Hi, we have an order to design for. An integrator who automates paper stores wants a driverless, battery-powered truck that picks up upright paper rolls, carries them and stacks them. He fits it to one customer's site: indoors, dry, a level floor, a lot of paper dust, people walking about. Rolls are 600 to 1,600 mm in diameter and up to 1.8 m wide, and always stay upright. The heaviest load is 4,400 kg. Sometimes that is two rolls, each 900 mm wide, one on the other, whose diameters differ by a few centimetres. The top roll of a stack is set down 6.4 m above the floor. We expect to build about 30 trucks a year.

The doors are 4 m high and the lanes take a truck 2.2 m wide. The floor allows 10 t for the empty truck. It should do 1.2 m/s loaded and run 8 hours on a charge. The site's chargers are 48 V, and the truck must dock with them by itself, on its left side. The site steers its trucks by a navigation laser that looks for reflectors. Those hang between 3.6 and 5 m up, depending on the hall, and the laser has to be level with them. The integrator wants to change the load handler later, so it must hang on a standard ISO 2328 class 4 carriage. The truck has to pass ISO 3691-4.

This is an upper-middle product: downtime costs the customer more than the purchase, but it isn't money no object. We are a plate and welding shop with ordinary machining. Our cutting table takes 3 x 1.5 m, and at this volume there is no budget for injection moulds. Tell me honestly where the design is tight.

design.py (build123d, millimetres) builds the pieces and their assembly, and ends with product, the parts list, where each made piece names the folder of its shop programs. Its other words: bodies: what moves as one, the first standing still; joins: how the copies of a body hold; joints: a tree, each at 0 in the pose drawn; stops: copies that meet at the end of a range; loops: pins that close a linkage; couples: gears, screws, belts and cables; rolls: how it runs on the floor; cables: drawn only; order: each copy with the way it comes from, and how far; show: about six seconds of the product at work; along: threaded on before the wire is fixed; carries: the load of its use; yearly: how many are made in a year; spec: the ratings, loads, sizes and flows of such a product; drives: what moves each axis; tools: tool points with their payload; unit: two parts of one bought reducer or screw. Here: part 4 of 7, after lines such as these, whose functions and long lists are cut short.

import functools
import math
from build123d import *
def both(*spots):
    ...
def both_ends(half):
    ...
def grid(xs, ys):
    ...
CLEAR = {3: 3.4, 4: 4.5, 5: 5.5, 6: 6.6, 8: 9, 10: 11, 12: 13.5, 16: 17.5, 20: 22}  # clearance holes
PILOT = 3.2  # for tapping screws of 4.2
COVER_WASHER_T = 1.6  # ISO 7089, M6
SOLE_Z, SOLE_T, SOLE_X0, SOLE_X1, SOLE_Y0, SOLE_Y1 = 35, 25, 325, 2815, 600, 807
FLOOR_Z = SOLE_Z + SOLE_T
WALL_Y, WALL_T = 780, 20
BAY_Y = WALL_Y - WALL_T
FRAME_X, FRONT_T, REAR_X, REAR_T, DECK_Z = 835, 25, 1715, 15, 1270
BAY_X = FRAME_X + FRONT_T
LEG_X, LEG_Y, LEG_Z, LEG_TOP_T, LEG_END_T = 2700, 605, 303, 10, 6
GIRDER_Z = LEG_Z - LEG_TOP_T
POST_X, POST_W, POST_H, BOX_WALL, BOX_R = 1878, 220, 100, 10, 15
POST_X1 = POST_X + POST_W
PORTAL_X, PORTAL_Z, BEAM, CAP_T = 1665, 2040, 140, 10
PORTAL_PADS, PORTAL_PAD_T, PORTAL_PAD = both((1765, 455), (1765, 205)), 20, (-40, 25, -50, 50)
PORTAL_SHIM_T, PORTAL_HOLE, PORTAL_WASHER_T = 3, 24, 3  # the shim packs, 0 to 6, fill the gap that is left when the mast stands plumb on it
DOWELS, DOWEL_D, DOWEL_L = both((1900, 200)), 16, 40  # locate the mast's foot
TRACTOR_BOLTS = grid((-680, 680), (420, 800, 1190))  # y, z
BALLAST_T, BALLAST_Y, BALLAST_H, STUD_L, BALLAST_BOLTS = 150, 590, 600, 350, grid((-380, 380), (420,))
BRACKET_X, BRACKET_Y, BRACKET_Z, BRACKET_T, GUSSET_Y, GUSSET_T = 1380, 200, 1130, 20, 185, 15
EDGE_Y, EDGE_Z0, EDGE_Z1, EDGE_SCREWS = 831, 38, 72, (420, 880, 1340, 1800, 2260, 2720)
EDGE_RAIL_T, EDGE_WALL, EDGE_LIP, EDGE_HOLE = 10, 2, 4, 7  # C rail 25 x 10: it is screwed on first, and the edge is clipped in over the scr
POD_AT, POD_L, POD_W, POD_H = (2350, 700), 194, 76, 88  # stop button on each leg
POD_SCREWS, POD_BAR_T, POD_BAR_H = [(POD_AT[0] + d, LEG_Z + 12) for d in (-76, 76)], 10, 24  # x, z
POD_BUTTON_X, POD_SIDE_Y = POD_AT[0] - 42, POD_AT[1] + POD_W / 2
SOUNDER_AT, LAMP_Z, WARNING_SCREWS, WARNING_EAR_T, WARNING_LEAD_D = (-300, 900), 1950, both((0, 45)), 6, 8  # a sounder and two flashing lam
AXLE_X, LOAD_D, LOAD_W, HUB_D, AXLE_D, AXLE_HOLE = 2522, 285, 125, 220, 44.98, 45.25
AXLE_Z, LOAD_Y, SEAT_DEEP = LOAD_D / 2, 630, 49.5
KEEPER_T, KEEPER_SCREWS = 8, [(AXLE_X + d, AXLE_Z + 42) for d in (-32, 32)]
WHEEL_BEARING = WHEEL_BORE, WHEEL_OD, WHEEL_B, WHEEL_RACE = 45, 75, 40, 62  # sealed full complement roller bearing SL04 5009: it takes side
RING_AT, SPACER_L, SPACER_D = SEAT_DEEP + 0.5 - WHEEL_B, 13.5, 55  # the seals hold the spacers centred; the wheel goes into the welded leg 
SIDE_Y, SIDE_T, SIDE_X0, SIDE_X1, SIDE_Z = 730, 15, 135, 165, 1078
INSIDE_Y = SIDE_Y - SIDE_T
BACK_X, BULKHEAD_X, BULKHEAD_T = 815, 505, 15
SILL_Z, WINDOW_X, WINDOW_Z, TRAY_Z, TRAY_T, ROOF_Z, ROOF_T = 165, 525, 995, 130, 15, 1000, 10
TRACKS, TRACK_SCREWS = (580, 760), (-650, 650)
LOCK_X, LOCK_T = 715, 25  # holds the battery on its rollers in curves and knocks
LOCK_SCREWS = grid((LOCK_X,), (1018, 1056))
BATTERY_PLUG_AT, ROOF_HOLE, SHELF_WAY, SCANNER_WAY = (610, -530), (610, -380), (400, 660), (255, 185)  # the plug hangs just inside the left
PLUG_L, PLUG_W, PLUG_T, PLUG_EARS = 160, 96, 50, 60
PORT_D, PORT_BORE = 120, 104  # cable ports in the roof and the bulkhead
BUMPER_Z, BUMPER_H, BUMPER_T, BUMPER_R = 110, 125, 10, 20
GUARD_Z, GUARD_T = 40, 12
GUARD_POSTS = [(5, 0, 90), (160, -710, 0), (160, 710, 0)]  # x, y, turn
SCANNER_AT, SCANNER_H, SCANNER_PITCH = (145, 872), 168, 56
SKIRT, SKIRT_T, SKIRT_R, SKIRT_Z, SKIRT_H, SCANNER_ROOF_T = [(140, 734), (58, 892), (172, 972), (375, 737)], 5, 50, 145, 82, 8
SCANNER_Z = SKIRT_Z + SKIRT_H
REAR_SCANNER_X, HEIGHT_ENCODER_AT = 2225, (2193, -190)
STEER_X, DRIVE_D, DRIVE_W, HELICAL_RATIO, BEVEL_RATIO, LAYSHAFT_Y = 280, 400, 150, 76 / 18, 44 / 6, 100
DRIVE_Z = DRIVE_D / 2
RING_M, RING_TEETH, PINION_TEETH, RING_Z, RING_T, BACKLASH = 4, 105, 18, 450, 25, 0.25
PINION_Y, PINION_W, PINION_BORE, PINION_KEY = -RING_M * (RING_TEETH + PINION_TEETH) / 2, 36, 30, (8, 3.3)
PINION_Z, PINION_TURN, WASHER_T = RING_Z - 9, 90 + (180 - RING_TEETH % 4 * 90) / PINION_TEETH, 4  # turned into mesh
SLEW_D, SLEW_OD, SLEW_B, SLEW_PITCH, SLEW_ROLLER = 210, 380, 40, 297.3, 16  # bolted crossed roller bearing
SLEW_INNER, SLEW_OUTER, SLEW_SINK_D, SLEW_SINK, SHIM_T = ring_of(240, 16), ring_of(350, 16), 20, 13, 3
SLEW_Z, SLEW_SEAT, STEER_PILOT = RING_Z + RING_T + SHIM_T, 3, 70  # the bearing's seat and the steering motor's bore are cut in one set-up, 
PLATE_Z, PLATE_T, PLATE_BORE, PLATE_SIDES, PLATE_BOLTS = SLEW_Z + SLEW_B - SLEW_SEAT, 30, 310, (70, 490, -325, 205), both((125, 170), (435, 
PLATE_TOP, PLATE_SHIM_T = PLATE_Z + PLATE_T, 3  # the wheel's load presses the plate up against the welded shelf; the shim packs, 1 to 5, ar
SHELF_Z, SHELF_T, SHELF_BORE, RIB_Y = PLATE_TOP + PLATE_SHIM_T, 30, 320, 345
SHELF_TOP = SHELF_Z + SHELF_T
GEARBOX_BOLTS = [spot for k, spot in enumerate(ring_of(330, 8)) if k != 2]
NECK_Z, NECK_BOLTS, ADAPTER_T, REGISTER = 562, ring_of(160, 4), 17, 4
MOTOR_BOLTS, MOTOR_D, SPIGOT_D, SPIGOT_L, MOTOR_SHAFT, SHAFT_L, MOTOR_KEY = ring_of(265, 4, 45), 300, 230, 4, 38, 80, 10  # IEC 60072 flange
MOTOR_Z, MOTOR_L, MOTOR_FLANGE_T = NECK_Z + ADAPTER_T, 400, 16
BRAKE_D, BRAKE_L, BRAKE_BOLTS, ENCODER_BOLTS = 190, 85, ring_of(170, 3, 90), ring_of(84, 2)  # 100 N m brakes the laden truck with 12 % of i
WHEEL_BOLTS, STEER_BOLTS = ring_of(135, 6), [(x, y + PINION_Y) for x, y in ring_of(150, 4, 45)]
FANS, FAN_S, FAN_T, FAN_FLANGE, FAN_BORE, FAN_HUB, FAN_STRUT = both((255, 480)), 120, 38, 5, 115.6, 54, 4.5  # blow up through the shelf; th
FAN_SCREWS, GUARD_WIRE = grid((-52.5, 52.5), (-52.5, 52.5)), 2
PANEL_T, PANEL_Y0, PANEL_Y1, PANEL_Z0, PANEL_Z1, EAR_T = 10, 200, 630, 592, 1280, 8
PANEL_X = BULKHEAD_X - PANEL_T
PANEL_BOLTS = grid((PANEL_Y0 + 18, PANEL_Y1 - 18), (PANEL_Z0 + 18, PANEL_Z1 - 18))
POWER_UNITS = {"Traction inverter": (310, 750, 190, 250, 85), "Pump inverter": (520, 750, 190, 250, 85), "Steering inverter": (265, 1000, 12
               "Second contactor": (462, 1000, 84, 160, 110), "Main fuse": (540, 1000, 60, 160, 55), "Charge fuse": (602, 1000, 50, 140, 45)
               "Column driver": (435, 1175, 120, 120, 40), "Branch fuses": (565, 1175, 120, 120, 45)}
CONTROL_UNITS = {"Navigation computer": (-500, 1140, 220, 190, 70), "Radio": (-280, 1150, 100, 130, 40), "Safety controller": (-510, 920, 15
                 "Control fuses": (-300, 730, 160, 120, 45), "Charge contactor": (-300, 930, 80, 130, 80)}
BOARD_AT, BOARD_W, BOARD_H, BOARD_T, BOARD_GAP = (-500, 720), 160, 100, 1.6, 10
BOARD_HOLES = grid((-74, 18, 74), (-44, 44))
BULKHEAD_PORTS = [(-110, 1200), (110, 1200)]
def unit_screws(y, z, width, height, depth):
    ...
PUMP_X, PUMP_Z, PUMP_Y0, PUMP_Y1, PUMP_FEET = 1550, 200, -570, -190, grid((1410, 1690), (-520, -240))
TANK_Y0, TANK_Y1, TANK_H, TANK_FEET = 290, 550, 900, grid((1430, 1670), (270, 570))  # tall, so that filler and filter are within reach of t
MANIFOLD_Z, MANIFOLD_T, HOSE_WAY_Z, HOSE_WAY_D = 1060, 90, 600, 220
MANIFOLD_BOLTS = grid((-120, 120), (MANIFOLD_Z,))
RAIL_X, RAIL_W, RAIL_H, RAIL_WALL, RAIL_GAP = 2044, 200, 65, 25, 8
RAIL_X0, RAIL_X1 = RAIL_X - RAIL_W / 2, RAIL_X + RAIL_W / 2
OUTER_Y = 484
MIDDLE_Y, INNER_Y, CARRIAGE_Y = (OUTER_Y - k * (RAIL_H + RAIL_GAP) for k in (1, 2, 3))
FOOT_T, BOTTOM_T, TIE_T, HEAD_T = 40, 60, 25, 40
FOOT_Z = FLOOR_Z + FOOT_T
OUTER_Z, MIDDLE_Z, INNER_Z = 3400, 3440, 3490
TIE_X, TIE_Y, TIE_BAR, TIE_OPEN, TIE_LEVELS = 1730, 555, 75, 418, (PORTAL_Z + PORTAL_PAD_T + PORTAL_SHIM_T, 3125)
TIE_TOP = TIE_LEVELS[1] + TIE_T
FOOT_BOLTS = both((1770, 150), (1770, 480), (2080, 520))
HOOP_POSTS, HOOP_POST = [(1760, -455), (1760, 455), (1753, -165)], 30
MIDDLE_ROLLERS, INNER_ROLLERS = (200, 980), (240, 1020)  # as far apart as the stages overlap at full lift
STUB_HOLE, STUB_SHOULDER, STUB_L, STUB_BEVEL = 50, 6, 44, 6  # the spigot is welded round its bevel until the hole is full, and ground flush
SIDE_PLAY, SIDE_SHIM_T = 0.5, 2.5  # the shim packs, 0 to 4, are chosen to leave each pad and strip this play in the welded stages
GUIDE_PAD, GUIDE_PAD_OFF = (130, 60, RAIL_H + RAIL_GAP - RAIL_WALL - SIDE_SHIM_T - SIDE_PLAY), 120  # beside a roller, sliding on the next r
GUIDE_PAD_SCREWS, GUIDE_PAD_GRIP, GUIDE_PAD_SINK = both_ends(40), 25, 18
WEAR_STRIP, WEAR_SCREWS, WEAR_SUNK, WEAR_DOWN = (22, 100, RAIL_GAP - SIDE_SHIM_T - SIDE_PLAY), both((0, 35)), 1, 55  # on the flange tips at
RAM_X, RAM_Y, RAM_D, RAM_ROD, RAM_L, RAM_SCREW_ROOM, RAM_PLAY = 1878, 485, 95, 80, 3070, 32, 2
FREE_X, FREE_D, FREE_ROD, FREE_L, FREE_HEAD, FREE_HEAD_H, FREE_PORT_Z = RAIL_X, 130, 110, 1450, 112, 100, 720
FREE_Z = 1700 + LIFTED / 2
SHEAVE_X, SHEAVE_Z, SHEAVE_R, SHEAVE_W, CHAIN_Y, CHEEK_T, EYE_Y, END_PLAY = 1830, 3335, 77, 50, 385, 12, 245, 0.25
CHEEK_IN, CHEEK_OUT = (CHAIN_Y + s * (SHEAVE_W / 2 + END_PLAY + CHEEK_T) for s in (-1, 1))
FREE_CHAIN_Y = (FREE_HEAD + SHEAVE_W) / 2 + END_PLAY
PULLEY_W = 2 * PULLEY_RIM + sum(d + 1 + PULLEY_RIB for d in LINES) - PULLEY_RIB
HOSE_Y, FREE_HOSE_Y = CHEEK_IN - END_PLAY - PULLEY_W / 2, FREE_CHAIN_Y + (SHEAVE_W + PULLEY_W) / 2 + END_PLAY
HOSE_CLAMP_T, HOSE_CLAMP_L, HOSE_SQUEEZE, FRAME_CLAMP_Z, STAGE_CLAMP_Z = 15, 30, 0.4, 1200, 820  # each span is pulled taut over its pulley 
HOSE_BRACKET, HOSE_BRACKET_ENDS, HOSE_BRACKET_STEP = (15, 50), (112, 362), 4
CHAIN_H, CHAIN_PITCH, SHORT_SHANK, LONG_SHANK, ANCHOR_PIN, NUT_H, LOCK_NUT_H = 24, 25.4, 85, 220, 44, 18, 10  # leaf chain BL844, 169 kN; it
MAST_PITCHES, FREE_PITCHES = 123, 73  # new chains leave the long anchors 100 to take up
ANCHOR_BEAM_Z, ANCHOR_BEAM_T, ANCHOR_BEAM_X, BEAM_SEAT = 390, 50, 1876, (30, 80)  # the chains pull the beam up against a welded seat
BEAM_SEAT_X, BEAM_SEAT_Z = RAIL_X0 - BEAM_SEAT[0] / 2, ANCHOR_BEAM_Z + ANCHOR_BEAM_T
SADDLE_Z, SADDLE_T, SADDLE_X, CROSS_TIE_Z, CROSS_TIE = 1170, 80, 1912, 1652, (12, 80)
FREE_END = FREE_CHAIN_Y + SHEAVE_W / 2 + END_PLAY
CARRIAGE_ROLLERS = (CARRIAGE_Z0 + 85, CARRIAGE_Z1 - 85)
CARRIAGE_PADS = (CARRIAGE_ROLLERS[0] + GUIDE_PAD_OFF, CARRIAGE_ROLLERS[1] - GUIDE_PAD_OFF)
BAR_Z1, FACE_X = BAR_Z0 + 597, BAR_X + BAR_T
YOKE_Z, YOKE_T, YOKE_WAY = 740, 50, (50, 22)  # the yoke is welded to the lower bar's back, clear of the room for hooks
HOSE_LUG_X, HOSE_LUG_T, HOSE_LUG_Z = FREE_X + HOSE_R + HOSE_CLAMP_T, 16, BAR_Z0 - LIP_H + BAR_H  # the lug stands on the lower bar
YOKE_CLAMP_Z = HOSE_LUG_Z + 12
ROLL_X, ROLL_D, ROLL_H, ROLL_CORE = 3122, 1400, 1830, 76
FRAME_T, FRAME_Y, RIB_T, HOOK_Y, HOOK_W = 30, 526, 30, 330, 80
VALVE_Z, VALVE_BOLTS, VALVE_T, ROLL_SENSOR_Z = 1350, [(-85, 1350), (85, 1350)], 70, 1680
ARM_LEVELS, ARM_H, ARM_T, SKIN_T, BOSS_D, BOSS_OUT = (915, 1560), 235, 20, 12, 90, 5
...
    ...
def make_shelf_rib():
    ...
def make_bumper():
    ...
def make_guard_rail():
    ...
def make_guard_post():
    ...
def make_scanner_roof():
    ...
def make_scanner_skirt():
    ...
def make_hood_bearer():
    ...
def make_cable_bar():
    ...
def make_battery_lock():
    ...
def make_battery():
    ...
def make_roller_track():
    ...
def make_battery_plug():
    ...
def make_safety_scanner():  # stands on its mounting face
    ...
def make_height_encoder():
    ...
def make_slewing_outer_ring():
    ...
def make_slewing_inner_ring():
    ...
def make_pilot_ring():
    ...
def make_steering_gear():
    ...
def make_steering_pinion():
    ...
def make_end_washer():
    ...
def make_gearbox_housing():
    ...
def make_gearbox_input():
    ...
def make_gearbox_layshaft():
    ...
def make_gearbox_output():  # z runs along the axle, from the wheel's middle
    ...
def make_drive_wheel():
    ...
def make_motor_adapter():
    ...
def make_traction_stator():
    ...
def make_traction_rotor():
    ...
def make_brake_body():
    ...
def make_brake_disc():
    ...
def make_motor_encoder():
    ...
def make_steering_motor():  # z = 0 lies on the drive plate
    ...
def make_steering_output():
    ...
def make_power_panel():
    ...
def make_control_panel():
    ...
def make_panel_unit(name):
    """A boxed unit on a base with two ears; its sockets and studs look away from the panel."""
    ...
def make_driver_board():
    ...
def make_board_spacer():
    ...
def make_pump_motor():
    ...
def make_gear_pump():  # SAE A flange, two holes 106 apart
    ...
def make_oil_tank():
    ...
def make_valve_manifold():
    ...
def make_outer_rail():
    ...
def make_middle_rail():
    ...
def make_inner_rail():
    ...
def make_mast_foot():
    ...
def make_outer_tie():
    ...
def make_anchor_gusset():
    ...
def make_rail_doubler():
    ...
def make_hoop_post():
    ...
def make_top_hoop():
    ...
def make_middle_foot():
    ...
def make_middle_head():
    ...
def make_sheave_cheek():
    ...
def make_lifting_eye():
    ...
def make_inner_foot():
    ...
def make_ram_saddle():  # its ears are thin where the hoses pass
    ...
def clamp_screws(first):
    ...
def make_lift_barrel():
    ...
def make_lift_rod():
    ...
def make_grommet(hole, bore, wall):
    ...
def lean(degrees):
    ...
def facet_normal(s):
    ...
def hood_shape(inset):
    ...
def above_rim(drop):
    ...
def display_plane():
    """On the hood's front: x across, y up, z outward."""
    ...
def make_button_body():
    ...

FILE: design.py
def make_stop_head():
    with BuildPart() as head:
        rod(38, 16, (0, 0, 16))
        fillet(head.edges().group_by(Axis.Z)[-1], 8)
        rod(18, 8, (0, 0, 8))
    return head.part


def make_selector():
    with BuildPart() as selector:
        add(make_button_body())
        rod(25, 6, (0, 0, 8))
        block(-12, 12, -4, 4, 14, 28)
    return selector.part


def make_button_nut():
    return tube(29, 22, 6)


def make_aerial():
    return lathe([(0, -14), (5, -14), (5, 0), (16, 0), (14, 5), (4, 12), (3, 62), (0, 62)])


def make_display_bezel():
    inside = display_plane().to_local_coords(hood_shape(-0.2))
    with BuildPart() as bezel:
        add(slab(-DISPLAY_W / 2 - 10, DISPLAY_W / 2 + 10, -DISPLAY_H / 2 - 10, DISPLAY_H / 2 + 10, 6, 28).moved(Pos(0, 0, -3)))
        add(inside, mode=Mode.SUBTRACT)
        add(slab(-DISPLAY_W / 2, DISPLAY_W / 2, -DISPLAY_H / 2, DISPLAY_H / 2, DISPLAY_DEEP + 2, 19).moved(Pos(0, 0, -DISPLAY_DEEP)))
        with BuildSketch(Plane.XY.offset(-DISPLAY_DEEP)):
            RectangleRounded(160, 146, 6)
        with BuildSketch(Plane.XY.offset(3)):
            RectangleRounded(216, 172, 20)
        loft(ruled=True, mode=Mode.SUBTRACT)
        drill(PILOT, 14, *at_z(DISPLAY_SCREWS, -DISPLAY_DEEP), way=UP)
    return bezel.part


def make_display():
    with BuildPart() as display:
        add(slab(-106, 106, -84, 84, -4, 12))
        add(slab(-86, 86, -78, 78, -32, 6))
        holes(4.5, DISPLAY_SCREWS)
    return display.part


def door_plan(inset, back):
    """The door seen from above, as far as x = back."""
    with BuildSketch() as plan:
        with Locations((HOOD_X0 + FRONT_R, 0)):
            Circle(FRONT_R - inset)
        for s in (-1, 1):
            split(bisect_by=Plane((FACET_AT.X, s * FACET_AT.Y, 0), z_dir=facet_normal(s)).offset(-inset), keep=Keep.BOTTOM)
        oblong(-10, back, -900, 900, mode=Mode.INTERSECT)
        fillet([v for v in plan.vertices() if v.X < back - 1 and abs(v.Y) > 100], CORNER_R - inset)
    return plan.sketch


def latch_plane():
    """On the door's left corner: y up, z outward."""
    along = Vector(0, -1).rotate(Axis.Z, FACET_TURN)
    return Plane(Vector(FACET_AT.X, -FACET_AT.Y, LATCH_Z) + along * LATCH_ALONG, x_dir=along, z_dir=facet_normal(-1))


def latch_opening():  # y, z
    return Pos(latch_plane().origin.Y + 1, LATCH_Z) * RectangleRounded(LATCH_W * math.cos(math.radians(FACET_TURN)) + 5, LATCH_H + 2, 6)


def make_door():
    opening = latch_opening()
    with BuildPart() as door:
        extrude(door_plan(0, DOOR_X1), amount=HOOD_RIM, dir=UP)
        extrude(door_plan(SHELL_T, DOOR_X1 + 10), amount=HOOD_RIM, dir=UP, mode=Mode.SUBTRACT)
        split(bisect_by=Plane.XY.offset(DOOR_Z0))
        add(above_rim(DOOR_GAP), mode=Mode.SUBTRACT)
        extrude(Plane.YZ * opening, amount=200, dir=AFT, mode=Mode.SUBTRACT)
    return door.part


def leaf_place(z):
    return Pos(*DOOR_PIVOT, z) * Rot(0, 0, LEAF_TURN)


def switch_screws(at):
    return [(at[0], at[1] + s * SWITCH_PITCH / 2) for s in (-1, 1)]


def make_door_rib():
    plan, room = door_plan(SHELL_T + 0.1, SHUT_X), door_plan(SHELL_T + 34, 150)
    with BuildPart() as rib:
        with BuildSketch():
            add(plan)
            add(room, mode=Mode.SUBTRACT)
            oblong(0, 150, DOOR_PIVOT[1], 900, mode=Mode.SUBTRACT)
            oblong(0, 150, -900, SHUT_Y0, mode=Mode.SUBTRACT)
            oblong(100, SHUT_X, SHUT_Y0, SHUT_Y1 + 14)
            with Locations(DOOR_PIVOT):
                Circle(16)
        extrude(amount=DOOR_RIB_T, dir=UP)
        holes(10.5, [DOOR_PIVOT])
        holes(CLEAR[6], [(leaf_place(0) * Pos(x, y)).position for x, y in LEAF_SCREWS])
        holes(4, switch_screws(DOOR_MAGNET))
    return rib.part


def make_hinge_leaf():  # along x, about the pivot
    half = LEAF_W / 2
    with BuildPart() as leaf:
        with BuildSketch():
            outline((-LEAF_L, -half), (0, -half), (0, 0), (LEAF_TAIL, 0), (LEAF_TAIL, half), (-LEAF_L, half))
            Circle(half)
        extrude(amount=LEAF_T)
        holes(10.1, [(0, 0)])
        holes(6, LEAF_SCREWS)
    return leaf.part


def make_door_check():  # about the pivot
    face = [Vector(r, 0).rotate(Axis.Z, LEAF_TURN - DOOR_SWING) for r in (23, 52)]
    with BuildPart() as check:
        with BuildSketch():
            outline(*face, (2, -52), (4, -30))
        extrude(amount=LUG_T)
    return check.part


def make_door_stop():
    with BuildPart() as lug:
        with BuildSketch():
            outline((172, -INSIDE_Y), (220, -INSIDE_Y), (220, SHUT_Y1), (SHUT_X, SHUT_Y1), (SHUT_X, SHUT_Y0), (172, SHUT_Y0))
        extrude(amount=DOOR_RIB_T)
        holes(4, switch_screws(DOOR_SWITCH))
    return lug.part


def make_door_switch():  # switch and coded magnet have the same case
    with BuildPart() as case:
        add(slab(-13, 13, -18, 18, SWITCH_T, 2))
        holes(CLEAR[4], switch_screws((0, 0)))
    return case.part


def make_hinge_lug():  # goes round the door's edge as it swings
    x, y = DOOR_PIVOT
    with BuildPart() as lug:
        with BuildSketch() as flat:
            outline((172, INSIDE_Y), (220, INSIDE_Y), (220, 645), (x - 12, 645), (x - 12, y + 12), (x + 12, y + 12), (x + 12, 680), (172, 680))
            round_off(flat, 10, (x - 12, y + 12), (x + 12, y + 12), (x + 12, 680), (172, 680), (220, 645), (x - 12, 645))
        extrude(amount=LUG_T)
        holes(8, [DOOR_PIVOT])
    return lug.part


def make_latch_keeper():
    x, y, _ = latch_plane().offset(-LATCH_BACK).origin
    with BuildPart() as keeper:
        with BuildSketch():
            outline((172, -INSIDE_Y), (220, -INSIDE_Y), (220, y + 18), (x - 16, y + 18), (x - 16, y - 8), (x - 6, y - 18), (172, y - 18))
        extrude(amount=LUG_T)
        with Locations((x, y, LUG_T)):
            CounterSinkHole(KEEPER_HOLE / 2, KEEPER_HOLE / 2 + 1.5, counter_sink_angle=90)
    return keeper.part


def make_latch_pocket():
    with BuildPart() as pocket:
        add(slab(-LATCH_W / 2 - 9, LATCH_W / 2 + 9, -LATCH_H / 2 - 15, LATCH_H / 2 + 15, 3, 6))
        add(slab(-LATCH_W / 2, LATCH_W / 2, -LATCH_H / 2, LATCH_H / 2, -30, 8))
        block(-12, 12, -LATCH_H / 2, 70, -LATCH_BACK - 10, -30)
        block(4 - LATCH_W / 2, LATCH_W / 2 - 4, 12 - LATCH_H / 2, LATCH_H / 2 - 6, -26, 3, Mode.SUBTRACT)
        drill(12.2, LATCH_H / 2 + 45 + LATCH_LIFT, (0, -LATCH_H / 2, -LATCH_BACK), way=RIGHT)
        block(-5.2, 5.2, -40, 45 + LATCH_LIFT, -LATCH_BACK, -26, Mode.SUBTRACT)
    return pocket.part


def make_latch_bolt():
    tip = KEEPER_Z + LUG_T - BOLT_CATCH - LATCH_Z
    shuts = latch_plane().to_local_coords(latch_plane().origin + AFT)
    with BuildPart() as bolt:
        rod(BOLT_D, 45 - tip, (0, tip, -LATCH_BACK), way=RIGHT)
        split(bisect_by=Plane(Vector(0, tip, -LATCH_BACK) - shuts * (BOLT_D / 2 - 0.5), z_dir=Vector(RIGHT) - shuts * lean(BOLT_BEVEL)))
        for y in (-40, 33):
            block(-5, 5, y, y + 12, -LATCH_BACK, -10)
        block(-8, 8, -55, 80, -14, -2)
    return bolt.part


def cover_shape(s, inset):
    """A side cover on its rim, drawn in x and s times z."""
    with BuildPart() as cover:
        with BuildSketch() as rim:
            outline(*[(x, s * z) for x, z in COVER])
            fillet(rim.vertices(), 24)
            if inset:
                offset(amount=-inset / math.cos(math.radians(20)))
        extrude(amount=COVER_Y1 - COVER_Y0 - inset, taper=20)
        fillet(cover.faces().sort_by(Axis.Z)[-1].edges(), 7 - inset)
    return cover.part


def cover_slit(s):
    (x0, z0), (x1, z1), wide = COVER_SLIT
    return Pos((x0 + x1) / 2, s * (z0 + z1) / 2) * Rot(0, 0, s * math.degrees(math.atan2(z1 - z0, x1 - x0))) * SlotOverall(math.hypot(x1 - x0, z1 - z0), wide)


def make_side_cover(s):  # s = 1 is the left one
    slit = cover_slit(s)
    with BuildPart() as cover:
        add(cover_shape(s, 0))
        add(cover_shape(s, COVER_T), mode=Mode.SUBTRACT)
        extrude(slit, amount=20, dir=UP, mode=Mode.SUBTRACT)
        if s > 0:
            holes(CLEAR[6], CONTACT_BOLTS)
            holes(50, [CHARGE_PORT])
    return cover.part


def make_cover_boss():
    return tube(28, PILOT, BOSS_H)


def make_cover_sleeve():
    return tube(20, CLEAR[6], BOSS_H)


def make_contact_box():  # drawn in y and z; its length runs along the truck
    with BuildPart() as box:
        add(bent(CONTACT_BOX, CONTACT_T, CONTACT_T, CONTACT_X1 - CONTACT_X0))
        block(-COVER_Y1 - 2 * CONTACT_T, -COVER_Y0, CONTACT_Z1 - 10, CONTACT_Z1 + CONTACT_EAR, CONTACT_TAB, CONTACT_X1, Mode.SUBTRACT)
        drill(CLEAR[6], CONTACT_T, *[(-COVER_Y1, z, x - CONTACT_X0) for x, z in CONTACT_BOLTS], way=FORE)
        drill(CLEAR[6], CONTACT_T, *[(-CONTACT_Y, z, x - CONTACT_X0) for x, z in INSULATOR_SCREWS], way=AFT)
        drill(POST_ROOM, CONTACT_T, *[(-CONTACT_Y, z, COPPER_X - CONTACT_X0) for z in COPPER_LEVELS], way=AFT)
    return box.part


def make_contact_end():
    return slab(CONTACT_T - CONTACT_Y, -COVER_Y1 - 1, CONTACT_Z0 + CONTACT_T, CONTACT_Z1 - CONTACT_T, CONTACT_T, 4)


def make_contact_insulator():
    with BuildPart() as insulator:
        add(slab(CONTACT_X0 + 8, CONTACT_X1 - 2, CONTACT_Z0 + 10, CONTACT_Z1 - 10, INSULATOR_T, 5))
        holes(6, grid([COPPER_X + d for d in COPPER_SCREWS if d], COPPER_LEVELS))
        holes(CLEAR[6], INSULATOR_SCREWS)
        holes(POST_D + 1, grid((COPPER_X,), COPPER_LEVELS))
    return insulator.part


def make_contact_bar():
    with BuildPart() as bar:
        add(slab(-92, 92, -24, 24, COPPER_T, 3))
        sunk_holes(6, grid(COPPER_SCREWS, (0,)), COPPER_T)
    return bar.part


def make_contact_post():  # the bar lies on z = 0
    with BuildPart() as post:
        rod(POST_D, POST_L)
        drill(6, 18, way=UP)
        drill(8, 16, (0, 0, POST_L))
    return post.part


def make_cable_lug():
    with BuildPart() as lug:
        with BuildSketch():
            with Locations((CABLE_LUG_L / 2, 0)):
                SlotCenterToCenter(CABLE_LUG_L, 22)
        extrude(amount=CABLE_LUG_T)
        rod(15, CABLE_LUG_H, (CABLE_LUG_L, 0, 0))
        holes(8.4, [(0, 0)])
    return lug.part


@functools.cache
def deck_shape(inset):
    """The crowned, ribbed deck with its flange, which runs on past the trim."""
    z, x0, x1, half, top = DECK_Z + SHELL_T, DECK_X0 + DECK_FLANGE, DECK_X1 - DECK_FLANGE, DECK_Y - DECK_FLANGE, DECK_TOP
    grooves = [p for x in DECK_GROOVES for p in ((x - GROOVE_W / 2, top), (x, top - GROOVE_D), (x + GROOVE_W / 2, top))]
    with BuildPart() as deck:
        for y in (-DECK_Y, 0, DECK_Y):
            with BuildSketch(Plane((0, y, -y**2 / 2 / DECK_R), x_dir=AFT, z_dir=LEFT)) as ribs:
                outline((x0 - 25, z - 50), (x0 + 36, top), *grooves, (x1 - 36, top), (x1 + 25, z - 50))
                fillet([v for v in ribs.vertices() if v.Y > z], 20)
                if inset:
                    offset(amount=-inset)
        loft()
        with BuildSketch(Plane.YZ):
            edge = half - inset * math.sqrt(2)
            outline((edge + 10, z - 10), (edge - 100, z + 100), mirrored="y")
        extrude(amount=2000, mode=Mode.INTERSECT)
        fillet([e for f in deck.faces().filter_by(GeomType.PLANE) if 0.5 < f.normal_at().Z < 0.9 for e in f.edges() if (e @ 0.5).Z > z - 9], DECK_BLEND - inset)
        block(DECK_X0 - 30, DECK_X1 + 30, -DECK_Y - 30, DECK_Y + 30, DECK_Z - 20, z - inset)
    return deck.part


def column_notch():
    return Pos(COLUMN_X0 + 195, 0) * RectangleRounded(400, 2 * COLUMN_Y + 10, 10)

def deck_cover(x0, x1, y0=-DECK_Y, y1=DECK_Y, notch=None):
    with BuildPart() as deck:
        add(deck_shape(0))
        add(deck_shape(SHELL_T), mode=Mode.SUBTRACT)
        block(x0, x1, y0, y1, DECK_Z, DECK_TOP + 1, Mode.INTERSECT)
        if notch:
            extrude(notch, amount=DECK_TOP + 1, dir=UP, mode=Mode.SUBTRACT)
        drill(CLEAR[6], SHELL_T, *at_z(both(*[(x, WALL_Y - WALL_T / 2) for x in DECK_SCREWS if x0 < x < x1]), DECK_Z + SHELL_T))
    return deck.part


def make_front_deck():
    return deck_cover(DECK_X0, DECK_SEAM - 1, notch=column_notch())


def make_rear_deck():
    return deck_cover(DECK_SEAM + 1, DECK_END)


def make_deck_corner(s):
    return deck_cover(DECK_END + 2, DECK_X1, s * MAST_NOTCH, s * DECK_Y)


# Standard parts

HEAD = {3: 5.5, 4: 7, 5: 8.5, 6: 10, 8: 13, 10: 16, 12: 18, 16: 24, 20: 30}
KEY = {3: 2.5, 4: 3, 5: 4, 6: 5, 8: 6, 10: 8, 12: 10, 16: 14, 20: 17}
SMALL_KEY = {4: 2.5, 5: 3, 6: 4, 8: 5, 10: 6, 12: 8}


@functools.cache
def make_screw(standard, d, length):
    r = d / 2
    head, key = {"ISO4762": lambda: ([(r, 0), (HEAD[d] / 2, 0), (HEAD[d] / 2, 0.9 * d), (HEAD[d] / 2 - 0.1 * d, d), (0, d)], KEY[d]),
                 "ISO7380": lambda: ([(r, 0), (0.875 * d, 0), (0.875 * d, 0.1 * d), (0.7 * d, 0.35 * d), (0.42 * d, 0.55 * d), (0, 0.55 * d)], SMALL_KEY[d]),
                 "ISO10642": lambda: ([(r, -0.62 * d), (1.12 * d, 0), (0, 0)], SMALL_KEY[d]),
                 "ISO4026": lambda: ([(r, 0), (0, 0)], d / 2),
                 "TAPPING": lambda: ([(r, 0), (4, 0), (4, 2), (2.6, 3.4), (0, 3.4)], 2.4)}[standard]()
    tip = [(0.4, -length), (r, 0.8 * d - length)] if standard == "TAPPING" else [(r - 0.6, -length), (r, 0.6 - length)]
    with BuildPart() as screw:
        add(lathe([(0, -length), *tip, *head]))
        with BuildSketch(Plane.XY.offset(head[-1][1])):
            RegularPolygon(key / 2, 6, major_radius=False)
        extrude(amount=-0.4 * d, mode=Mode.SUBTRACT)
    return screw.part


def make_nut(d, flats, height):
    with BuildPart() as nut:
        with BuildSketch():
            RegularPolygon(flats / 2, 6, major_radius=False)
            Circle(d / 2, mode=Mode.SUBTRACT)
        extrude(amount=height)
    return nut.part


def make_cover_washer():
    return tube(12, 6.4, COVER_WASHER_T)


def make_portal_washer():
    return tube(37, 21, PORTAL_WASHER_T)


def make_lug_washer():
    return tube(16, 8.4, COVER_WASHER_T)


def make_door_pivot():  # shoulder screw 10 x 16, M8; its shoulder bears on z = 0
    with BuildPart() as screw:
        add(lathe([(0, -13), (4, -13), (4, 0), (4.99, 0), (4.99, 16), (8, 16), (8, 23), (0, 23)]))
        with BuildSketch(Plane.XY.offset(23)):
            RegularPolygon(2.5, 6, major_radius=False)
        extrude(amount=-4, mode=Mode.SUBTRACT)
    return screw.part


# Places. Where a piece stands on both sides, the left one comes first

SIDES = (-1, 1)
FLIP = Rot(180, 0, 0)
ARMS = [(level, s) for level in (0, 1) for s in SIDES]


def lying(z):
    return Pos(0, 0, z)


def lying_pair(z, thick):
    return [Pos(0, 0, z + thick) * FLIP, Pos(0, 0, z)]


def lengthwise(y):
    """For a plate drawn in x and z; its thickness runs from y to the left."""
    return Plane.XZ.offset(-y).location


def flanks(outer, thick):
    return [lengthwise(thick - outer), lengthwise(outer)]


def across(x):
    """For a plate drawn in y and z; its thickness runs from x to the rear."""
    return Plane.YZ.offset(x).location


def facing(at, way, x_dir):
    return Plane(tuple(at), x_dir=x_dir, z_dir=way).location


def on(place, spots, z=0, flip=False):
    return [place * Pos(x, y, z) * Rot(180 * flip, 0, 0) for x, y in spots]


def rails(y):
    return [Pos(RAIL_X, -y, 0), Pos(RAIL_X, y, 0) * Rot(0, 0, 180)]


def upright(start, way, thick, z, s):
    """For a plate of an arm that stands on a line in the plan of the right one."""
    foot = start + Vector(way.Y, -way.X) * thick * (s < 0)
    return facing((foot.X, s * foot.Y, z), (s * way.Y, -way.X, 0), (way.X, s * way.Y, 0))


def tip_underside(s):
    """The plane in which the blank of an arm's tip lies."""
    return Plane(upright(on_tip(0, TIP_OUT - TIP_T), TIP_WAY, TIP_T, 0, s))


def sided(point, s, z):
    return (point.X, s * point.Y, z)


def bearing_of(way):
    return math.degrees(math.atan2(way.Y, way.X))


def chain_end(first, sheave, pitches):
    """The height of a chain's second anchor, from that of its first and of its sheave."""
    return round(2 * (sheave - ANCHOR_PIN) + math.pi * SHEAVE_R - pitches * CHAIN_PITCH - first)


FLOOR = Location()
WHEELS = [aim((AXLE_X, s * LOAD_Y, AXLE_Z), (0, s, 0)) for s in SIDES]
HUB_ENDS = [end for wheel in WHEELS for end in (wheel, wheel * Pos(0, 0, LOAD_W) * FLIP)]
DRIVE, DRIVE_AXLE = Pos(STEER_X, 0, 0), facing((STEER_X, 0, DRIVE_Z), RIGHT, AFT)
PINION = Pos(STEER_X, PINION_Y, PINION_Z) * Rot(0, 0, PINION_TURN)
FAN_PLACES, BOTH_LEGS = on(FLOOR, FANS, SHELF_TOP + FAN_T, True), [Pos(SOLE_X0 + SOLE_X1, 0, 0) * Rot(0, 0, 180), FLOOR]
BOARD = facing((PANEL_X - BOARD_GAP, *BOARD_AT), FORE, LEFT)
PUMP, MANIFOLD = facing((PUMP_X, PUMP_Y1, PUMP_Z), RIGHT, AFT), facing((REAR_X, 0, MANIFOLD_Z), FORE, LEFT)
SCANNERS = [Pos(x, y, SCANNER_Z) * FLIP for x, y in both(SCANNER_AT)] + [Pos(REAR_SCANNER_X, 0, FLOOR_Z) * Rot(0, 0, 90)]
WARNINGS = [facing(at, AFT, RIGHT) for at in [(REAR_X + REAR_T, *SOUNDER_AT), *at_z(both((POST_X1, BAY_Y - POST_H / 2)), LAMP_Z)]]
STUBS = [facing((RAIL_X, s * y, z), (0, s, 0), AFT) for y, levels in ((MIDDLE_Y, MIDDLE_ROLLERS), (INNER_Y, INNER_ROLLERS), (CARRIAGE_Y, CARRIAGE_ROLLERS)) for s in SIDES for z in levels]
ROLLERS = [stub * lying(STUB_SHOULDER) for stub in STUBS]
GUIDE_PADS = [facing((RAIL_X, s * y, z), (0, s, 0), AFT) for y, levels in ((MIDDLE_Y, [MIDDLE_ROLLERS[0] + GUIDE_PAD_OFF]), (INNER_Y, [INNER_ROLLERS[0] + GUIDE_PAD_OFF]), (CARRIAGE_Y, CARRIAGE_PADS)) for s in SIDES for z in levels]
PAD_SEATS = [seat for pad in GUIDE_PADS for seat in on(pad, GUIDE_PAD_SCREWS, SIDE_SHIM_T + GUIDE_PAD_GRIP)]
WEAR_STRIPS = [facing((RAIL_X + x, s * (y - RAIL_H), z - WEAR_DOWN), (0, -s, 0), AFT) for y, z in ((OUTER_Y, OUTER_Z), (MIDDLE_Y, MIDDLE_Z)) for s in SIDES for x, _ in both_ends((RAIL_W - RAIL_WALL) / 2)]
HOSE_CLAMPS = [facing((REAR_X + REAR_T, HOSE_Y, FRAME_CLAMP_Z), AFT, RIGHT), facing((RAIL_X0 - HOSE_BRACKET[0], HOSE_Y, STAGE_CLAMP_Z), FORE, RIGHT),
               facing((RAIL_X0, FREE_HOSE_Y, STAGE_CLAMP_Z), AFT, RIGHT), facing((HOSE_LUG_X, FREE_HOSE_Y, YOKE_CLAMP_Z), FORE, RIGHT)]
CLAMP_HALVES = [half for clamp in HOSE_CLAMPS for half in (clamp, clamp * lying(2 * HOSE_CLAMP_T) * FLIP)]
CLAMP_SEATS = [seat for k, clamp in enumerate(HOSE_CLAMPS) for seat in on(clamp, clamp_screws(k // 2), 2 * HOSE_CLAMP_T)]
SHEAVES = [aim((x, y - SHEAVE_W / 2, z), RIGHT) for spot, z in (((SHEAVE_X, CHAIN_Y), SHEAVE_Z), ((FREE_X, FREE_CHAIN_Y), FREE_Z)) for x, y in both(spot)]
PULLEYS = [aim((SHEAVE_X, HOSE_Y - PULLEY_W / 2, SHEAVE_Z), RIGHT), aim((FREE_X, FREE_HOSE_Y - PULLEY_W / 2, FREE_Z), RIGHT)]
FIXED_Z, SHORT_Z = TIE_TOP + LOCK_NUT_H, YOKE_Z + YOKE_T
MAST_ANCHOR_Z, FREE_ANCHOR_Z = chain_end(FIXED_Z, SHEAVE_Z, MAST_PITCHES), chain_end(SHORT_Z, FREE_Z, FREE_PITCHES)
FIXED_ANCHORS = at_z(both((SHEAVE_X - SHEAVE_R, CHAIN_Y)), FIXED_Z)
SHORT_ANCHORS = at_z(both((FREE_X + SHEAVE_R, FREE_CHAIN_Y)), SHORT_Z)
LONG_ANCHORS = at_z(both((SHEAVE_X + SHEAVE_R, CHAIN_Y)), MAST_ANCHOR_Z) + at_z(both((FREE_X - SHEAVE_R, FREE_CHAIN_Y)), FREE_ANCHOR_Z)
ANCHOR_NUTS = [(x, y, z - NUT_H) for (x, y, _), z in zip(SHORT_ANCHORS + LONG_ANCHORS, (z for z in (YOKE_Z, ANCHOR_BEAM_Z, SADDLE_Z) for _ in SIDES))]
UPPER_NUTS = [(x, y, z) for (x, y, _), z in zip(LONG_ANCHORS, (z for z in (BEAM_SEAT_Z, SADDLE_Z + SADDLE_T) for _ in SIDES))]
SHEAVE_PINS, CROSSHEAD_PIN = [facing((SHEAVE_X, s * CHEEK_OUT, SHEAVE_Z), (0, -s, 0), UP) for s in SIDES], aim((FREE_X, -FREE_END, FREE_Z), RIGHT)
PIVOT_PINS = [Pos(sided(spot, s, RIB_LEVELS[2 * level + 1] + RIB_T)) * FLIP for spot in (PIVOT, CYLINDER_FOOT) for level, s in ARMS]
ROD_PINS = [Pos(sided(ROD_EYE, s, ARM_LEVELS[level] + ARM_H)) * Rot(0, 0, 180) * FLIP for level, s in ARMS]
BOSSES = [Pos(sided(PIVOT, s, ARM_LEVELS[level] - BOSS_OUT)) for level, s in ARMS]
CYLINDERS = [Pos(sided(CYLINDER_FOOT, s, ARM_LEVELS[level] + ARM_H / 2)) * Rot(0, 0, s * bearing_of(ROD_EYE - CYLINDER_FOOT)) for level, s in ARMS]
PADS = [[Pos(ROLL_X, 0, z) * Rot(0, 0, turn) for turn in (-HINGE_ANGLE - PAD_BACK, HINGE_ANGLE - PAD_FORE)] for z in PAD_LEVELS]
PAD_KNUCKLES = [Pos(sided(HINGE, s, PAD_LEVELS[level] + z)) * Rot(0, 0, s * HINGE_ANGLE) * end for level, s in ARMS for z, end in ((PAD_RIM, FLOOR), (PAD_HEIGHTS[level] - PAD_RIM, FLIP))]
CLAMP_VALVE, ROLL_SENSOR = (facing((FACE_X + FRAME_T, 0, z), AFT, RIGHT) for z in (VALVE_Z, ROLL_SENSOR_Z))
WORM, RACK_SHAFT = facing((WORM_X, WORM_Y, RACK_Z), AFT, RIGHT), facing((LASER_X + RACK_PINION_W / 2, WORM_Y, RACK_Z), FORE, RIGHT)
LASER, DISC_Z = Pos(LASER_X, 0, 0), ROD_Z1 - DISC_T
PLUNGERS = [aim(at, AFT) for at in at_z(both((LASER_X - ROD_D / 2, ROD_Y)), GUIDE_LEVELS[1])]
DRAG_ENDS = [Pos(DRAG_X, -ROD_Y, ANCHOR_Z) * FLIP, Pos(LASER_X, -ROD_Y, ROD_Z0) * FLIP]
STOPS = at_z(both((STOP_X, BUTTON_Y)), BUTTON_Z) + at_z(both((POD_BUTTON_X, POD_AT[1])), LEG_Z + POD_H)
SELECTORS = at_z(both((SELECTOR_X, BUTTON_Y)), BUTTON_Z)
BATTERY_PLUG = Pos(*BATTERY_PLUG_AT, ROOF_Z) * FLIP
HOOD_SEATS, CONTACTS = on(FLOOR, HOOD_SCREWS, VALLEY_Z), lengthwise(-CONTACT_Y)
CABLE_LUGS = [facing((COPPER_X, POST_L - INSULATOR_T - CONTACT_Y, z), RIGHT, (CHARGE_PORT[0] - COPPER_X, 0, CHARGE_PORT[1] - z)) for z in COPPER_LEVELS]
LEAVES, SWITCH_Z = [leaf_place(z + LUG_T) for z in LUG_LEVELS], DOOR_RIB_LEVELS[1] + DOOR_RIB_T
LEAF_SEATS = [seat for leaf in LEAVES for seat in on(leaf, LEAF_SCREWS, LEAF_T + DOOR_RIB_T)]
DECK_SEATS = on(FLOOR, both(*grid(DECK_SCREWS, (WALL_Y - WALL_T / 2,))), DECK_Z + SHELL_T)
DISPLAY, LATCH = display_plane().location, latch_plane().location


def cap_screws(d, length, places):
    return [place * make_screw("ISO4762", d, length) for place in places]


def screws(standard, d, length, places):
    return [place * make_screw(standard, d, length) for place in places]


def placed(piece, places):
    return [(place if isinstance(place, Location) else Pos(place)) * piece for place in places]


def outward(y, spots):
    """Screws on both flanks, their heads looking out from y (in, if y is negative)."""
    return [aim((x, s * abs(y), z), (0, s * math.copysign(1, y), 0)) for s in SIDES for x, z in spots]


if __name__ == "__main__":
    assembly = Compound(children=[
        lying(SOLE_Z) * make_floor_plate(),  # Floor plate-1
        *placed(make_sole(), lying_pair(SOLE_Z, SOLE_T)),  # Sole
        *placed(make_side_wall(), flanks(WALL_Y, WALL_T)),  # Side wall
        *placed(make_portal_cheek(), flanks(WALL_Y, WALL_T)),  # Portal cheek
        *placed(make_leg_girder(), flanks(LEG_Y + WALL_T, WALL_T)),  # Leg girder
        *placed(make_leg_top(), lying_pair(GIRDER_Z, LEG_TOP_T)),  # Leg top
        *placed(make_leg_end(), lying_pair(FLOOR_Z, GIRDER_Z - FLOOR_Z)),  # Leg end
        across(FRAME_X) * make_front_plate(),  # Front plate-1
        across(REAR_X) * make_rear_plate(),  # Rear plate-1
        *placed(make_post(), at_z(both((POST_X + POST_W / 2, BAY_Y - POST_H / 2)), LEG_Z)),  # Post
        Pos(PORTAL_X + BEAM / 2, 0, PORTAL_Z - BEAM / 2) * lengthwise(BAY_Y) * make_portal_beam(),  # Portal beam-1
        *placed(make_post_cap(), lying_pair(PORTAL_Z - CAP_T, CAP_T)),  # Post cap
        *placed(make_portal_pad(), at_z(PORTAL_PADS, PORTAL_Z)),  # Portal pad
        *placed(make_portal_shim(), at_z(PORTAL_PADS, PORTAL_Z + PORTAL_PAD_T)),  # Portal shim
        *placed(make_dowel(), at_z(DOWELS, SOLE_Z)),  # Dowel
        lying(BRACKET_Z) * make_column_bracket(),  # Column bracket-1
        *placed(make_bracket_gusset(), flanks(GUSSET_Y, GUSSET_T)),  # Bracket gusset
        *placed(make_deck_ledge(), lying_pair(LEDGE_Z - LEDGE_T, LEDGE_T)),  # Deck ledge
        *placed(make_bearer_post(), flanks(BEARER_POST_Y, BEARER_POST_T)),  # Bearer post
        *placed(make_long_bearer(), [Pos(x, 0, LEDGE_Z) * lengthwise(0) for x in LONG_BEARERS]),  # Long bearer
        *placed(make_short_bearer(), [Pos(x, 0, LEDGE_Z) * Rot(0, 0, turn) * lengthwise(0) for turn in (0, 180) for x in SHORT_BEARERS]),  # Short bearer
        *cap_screws(6, 16, on(FLOOR, both(*grid(LONG_BEARERS, (LEDGE_SCREW_Y,)), *grid(SHORT_BEARERS, SHORT_BEARER_SCREWS)), LEDGE_Z + CHANNEL_T)),  # Bearer screw
        WARNINGS[0] * make_sounder(),  # Sounder-1
        *placed(make_warning_lamp(), WARNINGS[1:]),  # Warning lamp
        *screws("ISO7380", 5, 16, [p for place in WARNINGS for p in on(place, WARNING_SCREWS, WARNING_EAR_T)]),  # Warning screw
        *placed(make_ballast_slab(), [across(BAY_X + k * BALLAST_T) for k in range(2)]),  # Ballast slab
        *placed(make_ballast_stud(), on(across(FRAME_X + 2), BALLAST_BOLTS)),  # Ballast stud
        *placed(make_nut(20, 30, NUT_H), on(across(BAY_X + 2 * BALLAST_T), BALLAST_BOLTS)),  # Ballast nut
        *placed(make_edge_rail(), BOTH_LEGS),  # Edge rail
        *placed(make_safety_edge(), BOTH_LEGS),  # Safety edge
        *screws("ISO7380", 6, 16, outward(SOLE_Y1 + EDGE_WALL, grid(EDGE_SCREWS, (SOLE_Z + SOLE_T / 2,)))),  # Edge screw
        *placed(make_stop_pod(), at_z(both(POD_AT), LEG_Z)),  # Stop pod
        *placed(make_pod_bar(), flanks(POD_SIDE_Y - BUTTON_PANEL, POD_BAR_T)),  # Pod bar
        *screws("ISO7380", 6, 16, outward(POD_SIDE_Y + COVER_WASHER_T, POD_SCREWS)),  # Pod screw

        *placed(make_load_hub(), WHEELS),  # Load hub
        *placed(make_load_tyre(), WHEELS),  # Load tyre
        *placed(make_outer_ring(*WHEEL_BEARING), [end * lying(RING_AT) for end in HUB_ENDS]),  # Wheel outer ring
        *placed(make_inner_ring(*WHEEL_BEARING), [end * lying(RING_AT) for end in HUB_ENDS]),  # Wheel inner ring
        *placed(make_wheel_seal(), HUB_ENDS),  # Wheel seal
        *placed(make_wheel_spacer(), [end * lying(RING_AT - SPACER_L) for end in HUB_ENDS]),  # Wheel spacer
        *placed(make_load_axle(), [wheel * Pos(0, 0, LEG_Y - LOAD_Y) for wheel in WHEELS]),  # Load axle
        *placed(make_axle_keeper(), flanks(LEG_Y, KEEPER_T)),  # Axle keeper
        *cap_screws(10, 25, outward(KEEPER_T - LEG_Y, KEEPER_SCREWS)),  # Keeper screw

        across(BACK_X) * make_back_plate(),  # Back plate-1
        *placed(make_tractor_side(), flanks(SIDE_Y, SIDE_T)),  # Tractor side
        across(BULKHEAD_X) * make_bulkhead(),  # Bulkhead-1
        lying(TRAY_Z) * make_battery_floor(),  # Battery floor-1
        lying(ROOF_Z) * make_battery_roof(),  # Battery roof-1
        lying(SHELF_Z) * make_drive_shelf(),  # Drive shelf-1
        *placed(make_shelf_rib(), flanks(RIB_Y + SIDE_T, SIDE_T)),  # Shelf rib
        lying(BUMPER_Z) * make_bumper(),  # Bumper-1
        lying(GUARD_Z) * make_guard_rail(),  # Guard rail-1
        *placed(make_guard_post(), [Pos(x, y, 0) * Rot(0, 0, turn) * lengthwise(BUMPER_T / 2) for x, y, turn in GUARD_POSTS]),  # Guard post
        *placed(make_scanner_roof(), lying_pair(SCANNER_Z, SCANNER_ROOF_T)),  # Scanner roof
        *placed(make_scanner_skirt(), lying_pair(SKIRT_Z, SKIRT_H)),  # Scanner skirt
        *placed(make_hood_bearer(), [(0, y, BEARER_Z) for _, y in HOOD_SCREWS[:2]]),  # Hood bearer
        *placed(make_hinge_lug(), map(lying, LUG_LEVELS)),  # Hinge lug
        lying(KEEPER_Z) * make_latch_keeper(),  # Latch keeper-1
        *placed(make_door_stop(), map(lying, DOOR_RIB_LEVELS)),  # Door stop
        *placed(make_door_check(), [(*DOOR_PIVOT, z + LUG_T) for z in LUG_LEVELS]),  # Door check
        *cap_screws(20, 45, on(across(BAY_X), TRACTOR_BOLTS)),  # Tractor bolt
        make_battery(),  # Battery-1
        *placed(make_roller_track(), [(x, 0, TRAY_Z + TRAY_T) for x in TRACKS]),  # Roller track
        *cap_screws(8, 25, on(lying(TRAY_Z + TRAY_T + 10), grid(TRACKS, TRACK_SCREWS))),  # Track screw
        *placed(make_battery_lock(), flanks(SIDE_Y + LOCK_T, LOCK_T)),  # Battery lock
        *cap_screws(12, 40, outward(SIDE_Y + LOCK_T, LOCK_SCREWS)),  # Lock screw
        BATTERY_PLUG * make_battery_plug(),  # Battery plug-1
        *cap_screws(6, 16, on(BATTERY_PLUG, both_ends(PLUG_EARS), EAR_T)),  # Plug screw
        Pos(*ROOF_HOLE, ROOF_Z) * make_grommet(PORT_D, PORT_BORE, ROOF_T),  # Roof grommet-1
        *placed(make_grommet(PORT_D, PORT_BORE, BULKHEAD_T), on(across(BULKHEAD_X), BULKHEAD_PORTS)),  # Port grommet
        lying(CABLE_BAR_Z) * make_cable_bar(),  # Cable bar-1
        *cap_screws(6, 20, on(FLOOR, CABLE_BAR_SCREWS, CABLE_BAR_Z, True)),  # Cable bar screw
        *placed(make_fan_frame(), FAN_PLACES),  # Fan frame
        *placed(make_fan_rotor(), FAN_PLACES),  # Fan rotor
        *placed(make_fan_guard(), [fan * FLIP for fan in FAN_PLACES]),  # Fan guard
        *cap_screws(4, 50, [p for fan in FAN_PLACES for p in on(fan * FLIP, FAN_SCREWS, GUARD_WIRE)]),  # Fan screw
        *placed(make_safety_scanner(), SCANNERS),  # Safety scanner
        *screws("ISO7380", 5, 16, [p for place in SCANNERS[:2] for p in on(place, both_ends(SCANNER_PITCH / 2), -SCANNER_ROOF_T, True)]),  # Scanner screw
        *screws("ISO7380", 5, 35, on(SCANNERS[2], both_ends(SCANNER_PITCH / 2), -SOLE_T, True)),  # Rear scanner screw
        Pos(*HEIGHT_ENCODER_AT, FLOOR_Z) * make_height_encoder(),  # Height encoder-1
        *cap_screws(6, 20, on(Pos(*HEIGHT_ENCODER_AT, FLOOR_Z), both((0, 52)), EAR_T)),  # Height encoder screw

        lying(PLATE_Z) * make_drive_plate(),  # Drive plate-1
        *placed(make_drive_shim(), at_z(PLATE_BOLTS, PLATE_TOP)),  # Drive shim
        *cap_screws(16, 60, on(FLOOR, PLATE_BOLTS, SHELF_TOP)),  # Plate bolt
        DRIVE * lying(SLEW_Z + SLEW_B) * FLIP * make_slewing_outer_ring(),  # Slewing outer ring-1
        DRIVE * lying(SLEW_Z) * make_slewing_inner_ring(),  # Slewing inner ring-1
        *cap_screws(12, 45, on(DRIVE, SLEW_OUTER, SLEW_Z + SLEW_SINK, True)),  # Slewing screw
        DRIVE * lying(RING_Z + RING_T) * make_pilot_ring(),  # Pilot ring-1
        DRIVE * lying(RING_Z) * make_steering_gear(),  # Steering gear-1
        *cap_screws(12, 45, on(DRIVE, SLEW_INNER, RING_Z + SLEW_SINK, True)),  # Gear screw
        DRIVE * make_gearbox_housing(),  # Gearbox housing-1
        DRIVE * make_gearbox_input(),  # Gearbox input-1
        Pos(STEER_X, LAYSHAFT_Y, 0) * make_gearbox_layshaft(),  # Gearbox layshaft-1
        DRIVE_AXLE * make_gearbox_output(),  # Gearbox output-1
        *cap_screws(12, 45, on(DRIVE, GEARBOX_BOLTS, RING_Z - 25, True)),  # Gearbox bolt
        DRIVE_AXLE * make_drive_wheel(),  # Drive wheel-1
        *cap_screws(16, 35, on(DRIVE_AXLE, WHEEL_BOLTS, 42, True)),  # Wheel bolt
        DRIVE * lying(NECK_Z) * make_motor_adapter(),  # Motor adapter-1
        *cap_screws(10, 30, on(DRIVE, NECK_BOLTS, MOTOR_Z - SPIGOT_L - 1)),  # Adapter screw
        DRIVE * lying(MOTOR_Z) * make_traction_stator(),  # Traction stator-1
        DRIVE * lying(MOTOR_Z) * make_traction_rotor(),  # Traction rotor-1
        *cap_screws(12, 30, on(DRIVE, MOTOR_BOLTS, MOTOR_Z + MOTOR_FLANGE_T)),  # Motor bolt
        DRIVE * lying(MOTOR_Z + MOTOR_L) * make_brake_body(),  # Brake body-1
        DRIVE * lying(MOTOR_Z + MOTOR_L) * make_brake_disc(),  # Brake disc-1
        *cap_screws(8, 100, on(DRIVE, BRAKE_BOLTS, MOTOR_Z + MOTOR_L + BRAKE_L)),  # Brake screw

        DRIVE * lying(MOTOR_Z + MOTOR_L + BRAKE_L) * make_motor_encoder(),  # Motor encoder-1
        *cap_screws(5, 12, on(DRIVE, ENCODER_BOLTS, MOTOR_Z + MOTOR_L + BRAKE_L + 4)),  # Encoder screw
        Pos(STEER_X, PINION_Y, PLATE_TOP) * make_steering_motor(),  # Steering motor-1
        PINION * make_steering_output(),  # Steering output-1
        *cap_screws(10, 35, on(DRIVE, STEER_BOLTS, PLATE_TOP + 12)),  # Steering screw
        PINION * make_steering_pinion(),  # Steering pinion-1
        PINION * FLIP * make_end_washer(),  # End washer-1
        PINION * FLIP * lying(WASHER_T) * make_screw("ISO4762", 8, 20),  # End screw-1

        across(PANEL_X) * make_power_panel(),  # Power panel-1
        across(PANEL_X) * make_control_panel(),  # Control panel-1
        *cap_screws(8, 20, on(across(PANEL_X), [(s * y, z) for s in SIDES for y, z in PANEL_BOLTS], 0, True)),  # Panel screw
        across(PANEL_X) * make_panel_unit("Traction inverter"),  # Traction inverter-1
        across(PANEL_X) * make_panel_unit("Pump inverter"),  # Pump inverter-1
        across(PANEL_X) * make_panel_unit("Steering inverter"),  # Steering inverter-1
        across(PANEL_X) * make_panel_unit("Line contactor"),  # Line contactor-1
        across(PANEL_X) * make_panel_unit("Second contactor"),  # Second contactor-1
        across(PANEL_X) * make_panel_unit("Main fuse"),  # Main fuse-1
        across(PANEL_X) * make_panel_unit("Charge fuse"),  # Charge fuse-1
        across(PANEL_X) * make_panel_unit("Converter"),  # Converter-1
        across(PANEL_X) * make_panel_unit("Column driver"),  # Column driver-1
        across(PANEL_X) * make_panel_unit("Branch fuses"),  # Branch fuses-1
        across(PANEL_X) * make_panel_unit("Navigation computer"),  # Navigation computer-1
        across(PANEL_X) * make_panel_unit("Radio"),  # Radio-1
        across(PANEL_X) * make_panel_unit("Safety controller"),  # Safety controller-1
        across(PANEL_X) * make_panel_unit("Precharge unit"),  # Precharge unit-1
        across(PANEL_X) * make_panel_unit("Control fuses"),  # Control fuses-1
        across(PANEL_X) * make_panel_unit("Charge contactor"),  # Charge contactor-1
        *cap_screws(6, 16, on(across(PANEL_X), [spot for unit in {**POWER_UNITS, **CONTROL_UNITS}.values() for spot in unit_screws(*unit)], -EAR_T, True)),  # Unit screw
        BOARD * make_driver_board(),  # Driver board-1
        *placed(make_board_spacer(), on(BOARD, BOARD_HOLES, -BOARD_GAP)),  # Board spacer
        *cap_screws(3, 20, on(BOARD, BOARD_HOLES, BOARD_T)),  # Board screw

        make_pump_motor(),  # Pump motor-1
        PUMP * make_gear_pump(),  # Gear pump-1
        lying(FLOOR_Z) * make_oil_tank(),  # Oil tank-1
        *cap_screws(10, 35, on(FLOOR, PUMP_FEET + TANK_FEET, FLOOR_Z + 15) + on(PUMP, both_ends(53), 15)),  # Pump screw
        MANIFOLD * make_valve_manifold(),  # Valve manifold-1
        *cap_screws(10, 100, on(across(REAR_X - MANIFOLD_T), MANIFOLD_BOLTS, 0, True)),  # Manifold screw

        lying(FLOOR_Z) * make_mast_foot(),  # Mast foot-1
        *placed(make_outer_rail(), rails(OUTER_Y)),  # Outer rail
        *placed(make_outer_tie(), map(lying, TIE_LEVELS)),  # Outer tie
        *placed(make_anchor_gusset(), flanks(TIE_OPEN + 2 + GUSSET_T, GUSSET_T)),  # Anchor gusset
        *placed(make_rail_doubler(), flanks(OUTER_Y + 12, 12)),  # Rail doubler
        *placed(make_hoop_post(), at_z(HOOP_POSTS, TIE_TOP)),  # Hoop post
        lying(OUTER_Z) * make_top_hoop(),  # Top hoop-1
        *cap_screws(20, 65, on(FLOOR, FOOT_BOLTS, FOOT_Z)),  # Foot bolt
        *placed(make_portal_washer(), at_z(PORTAL_PADS, TIE_LEVELS[0] + TIE_T)),  # Portal washer
        *cap_screws(20, 55, on(FLOOR, PORTAL_PADS, TIE_LEVELS[0] + TIE_T + PORTAL_WASHER_T)),  # Portal bolt
        *placed(make_lift_barrel(), at_z(both((RAM_X, RAM_Y)), FOOT_Z)),  # Lift barrel
        *placed(make_lift_rod(), at_z(both((RAM_X, RAM_Y)), FOOT_Z)),  # Lift rod
        *cap_screws(16, 60, on(FLOOR, both((RAM_X, RAM_Y)), FLOOR_Z, True)),  # Ram screw
        lying(FOOT_Z) * make_middle_foot(),  # Middle foot-1
        *placed(make_middle_rail(), rails(MIDDLE_Y)),  # Middle rail
        lying(MIDDLE_Z) * make_middle_head(),  # Middle head-1
        *screws("ISO10642", 12, 60, on(FLOOR, both((RAM_X - 18, RAM_Y), (RAM_X + 18, RAM_Y)), MIDDLE_Z + HEAD_T)),  # Rod screw
        *placed(make_sheave_cheek(), [Pos(SHEAVE_X, 0, SHEAVE_Z) * p for y in (CHEEK_OUT, CHEEK_IN + CHEEK_T) for p in flanks(y, CHEEK_T)]),  # Sheave cheek
        *placed(make_lifting_eye(), [Pos(SHEAVE_X, 0, SHEAVE_Z) * p for p in flanks(EYE_Y, 15)]),  # Lifting eye
        lying(FOOT_Z) * make_inner_foot(),  # Inner foot-1
        *placed(make_inner_rail(), rails(INNER_Y)),  # Inner rail
        lying(SADDLE_Z) * make_ram_saddle(),  # Ram saddle-1
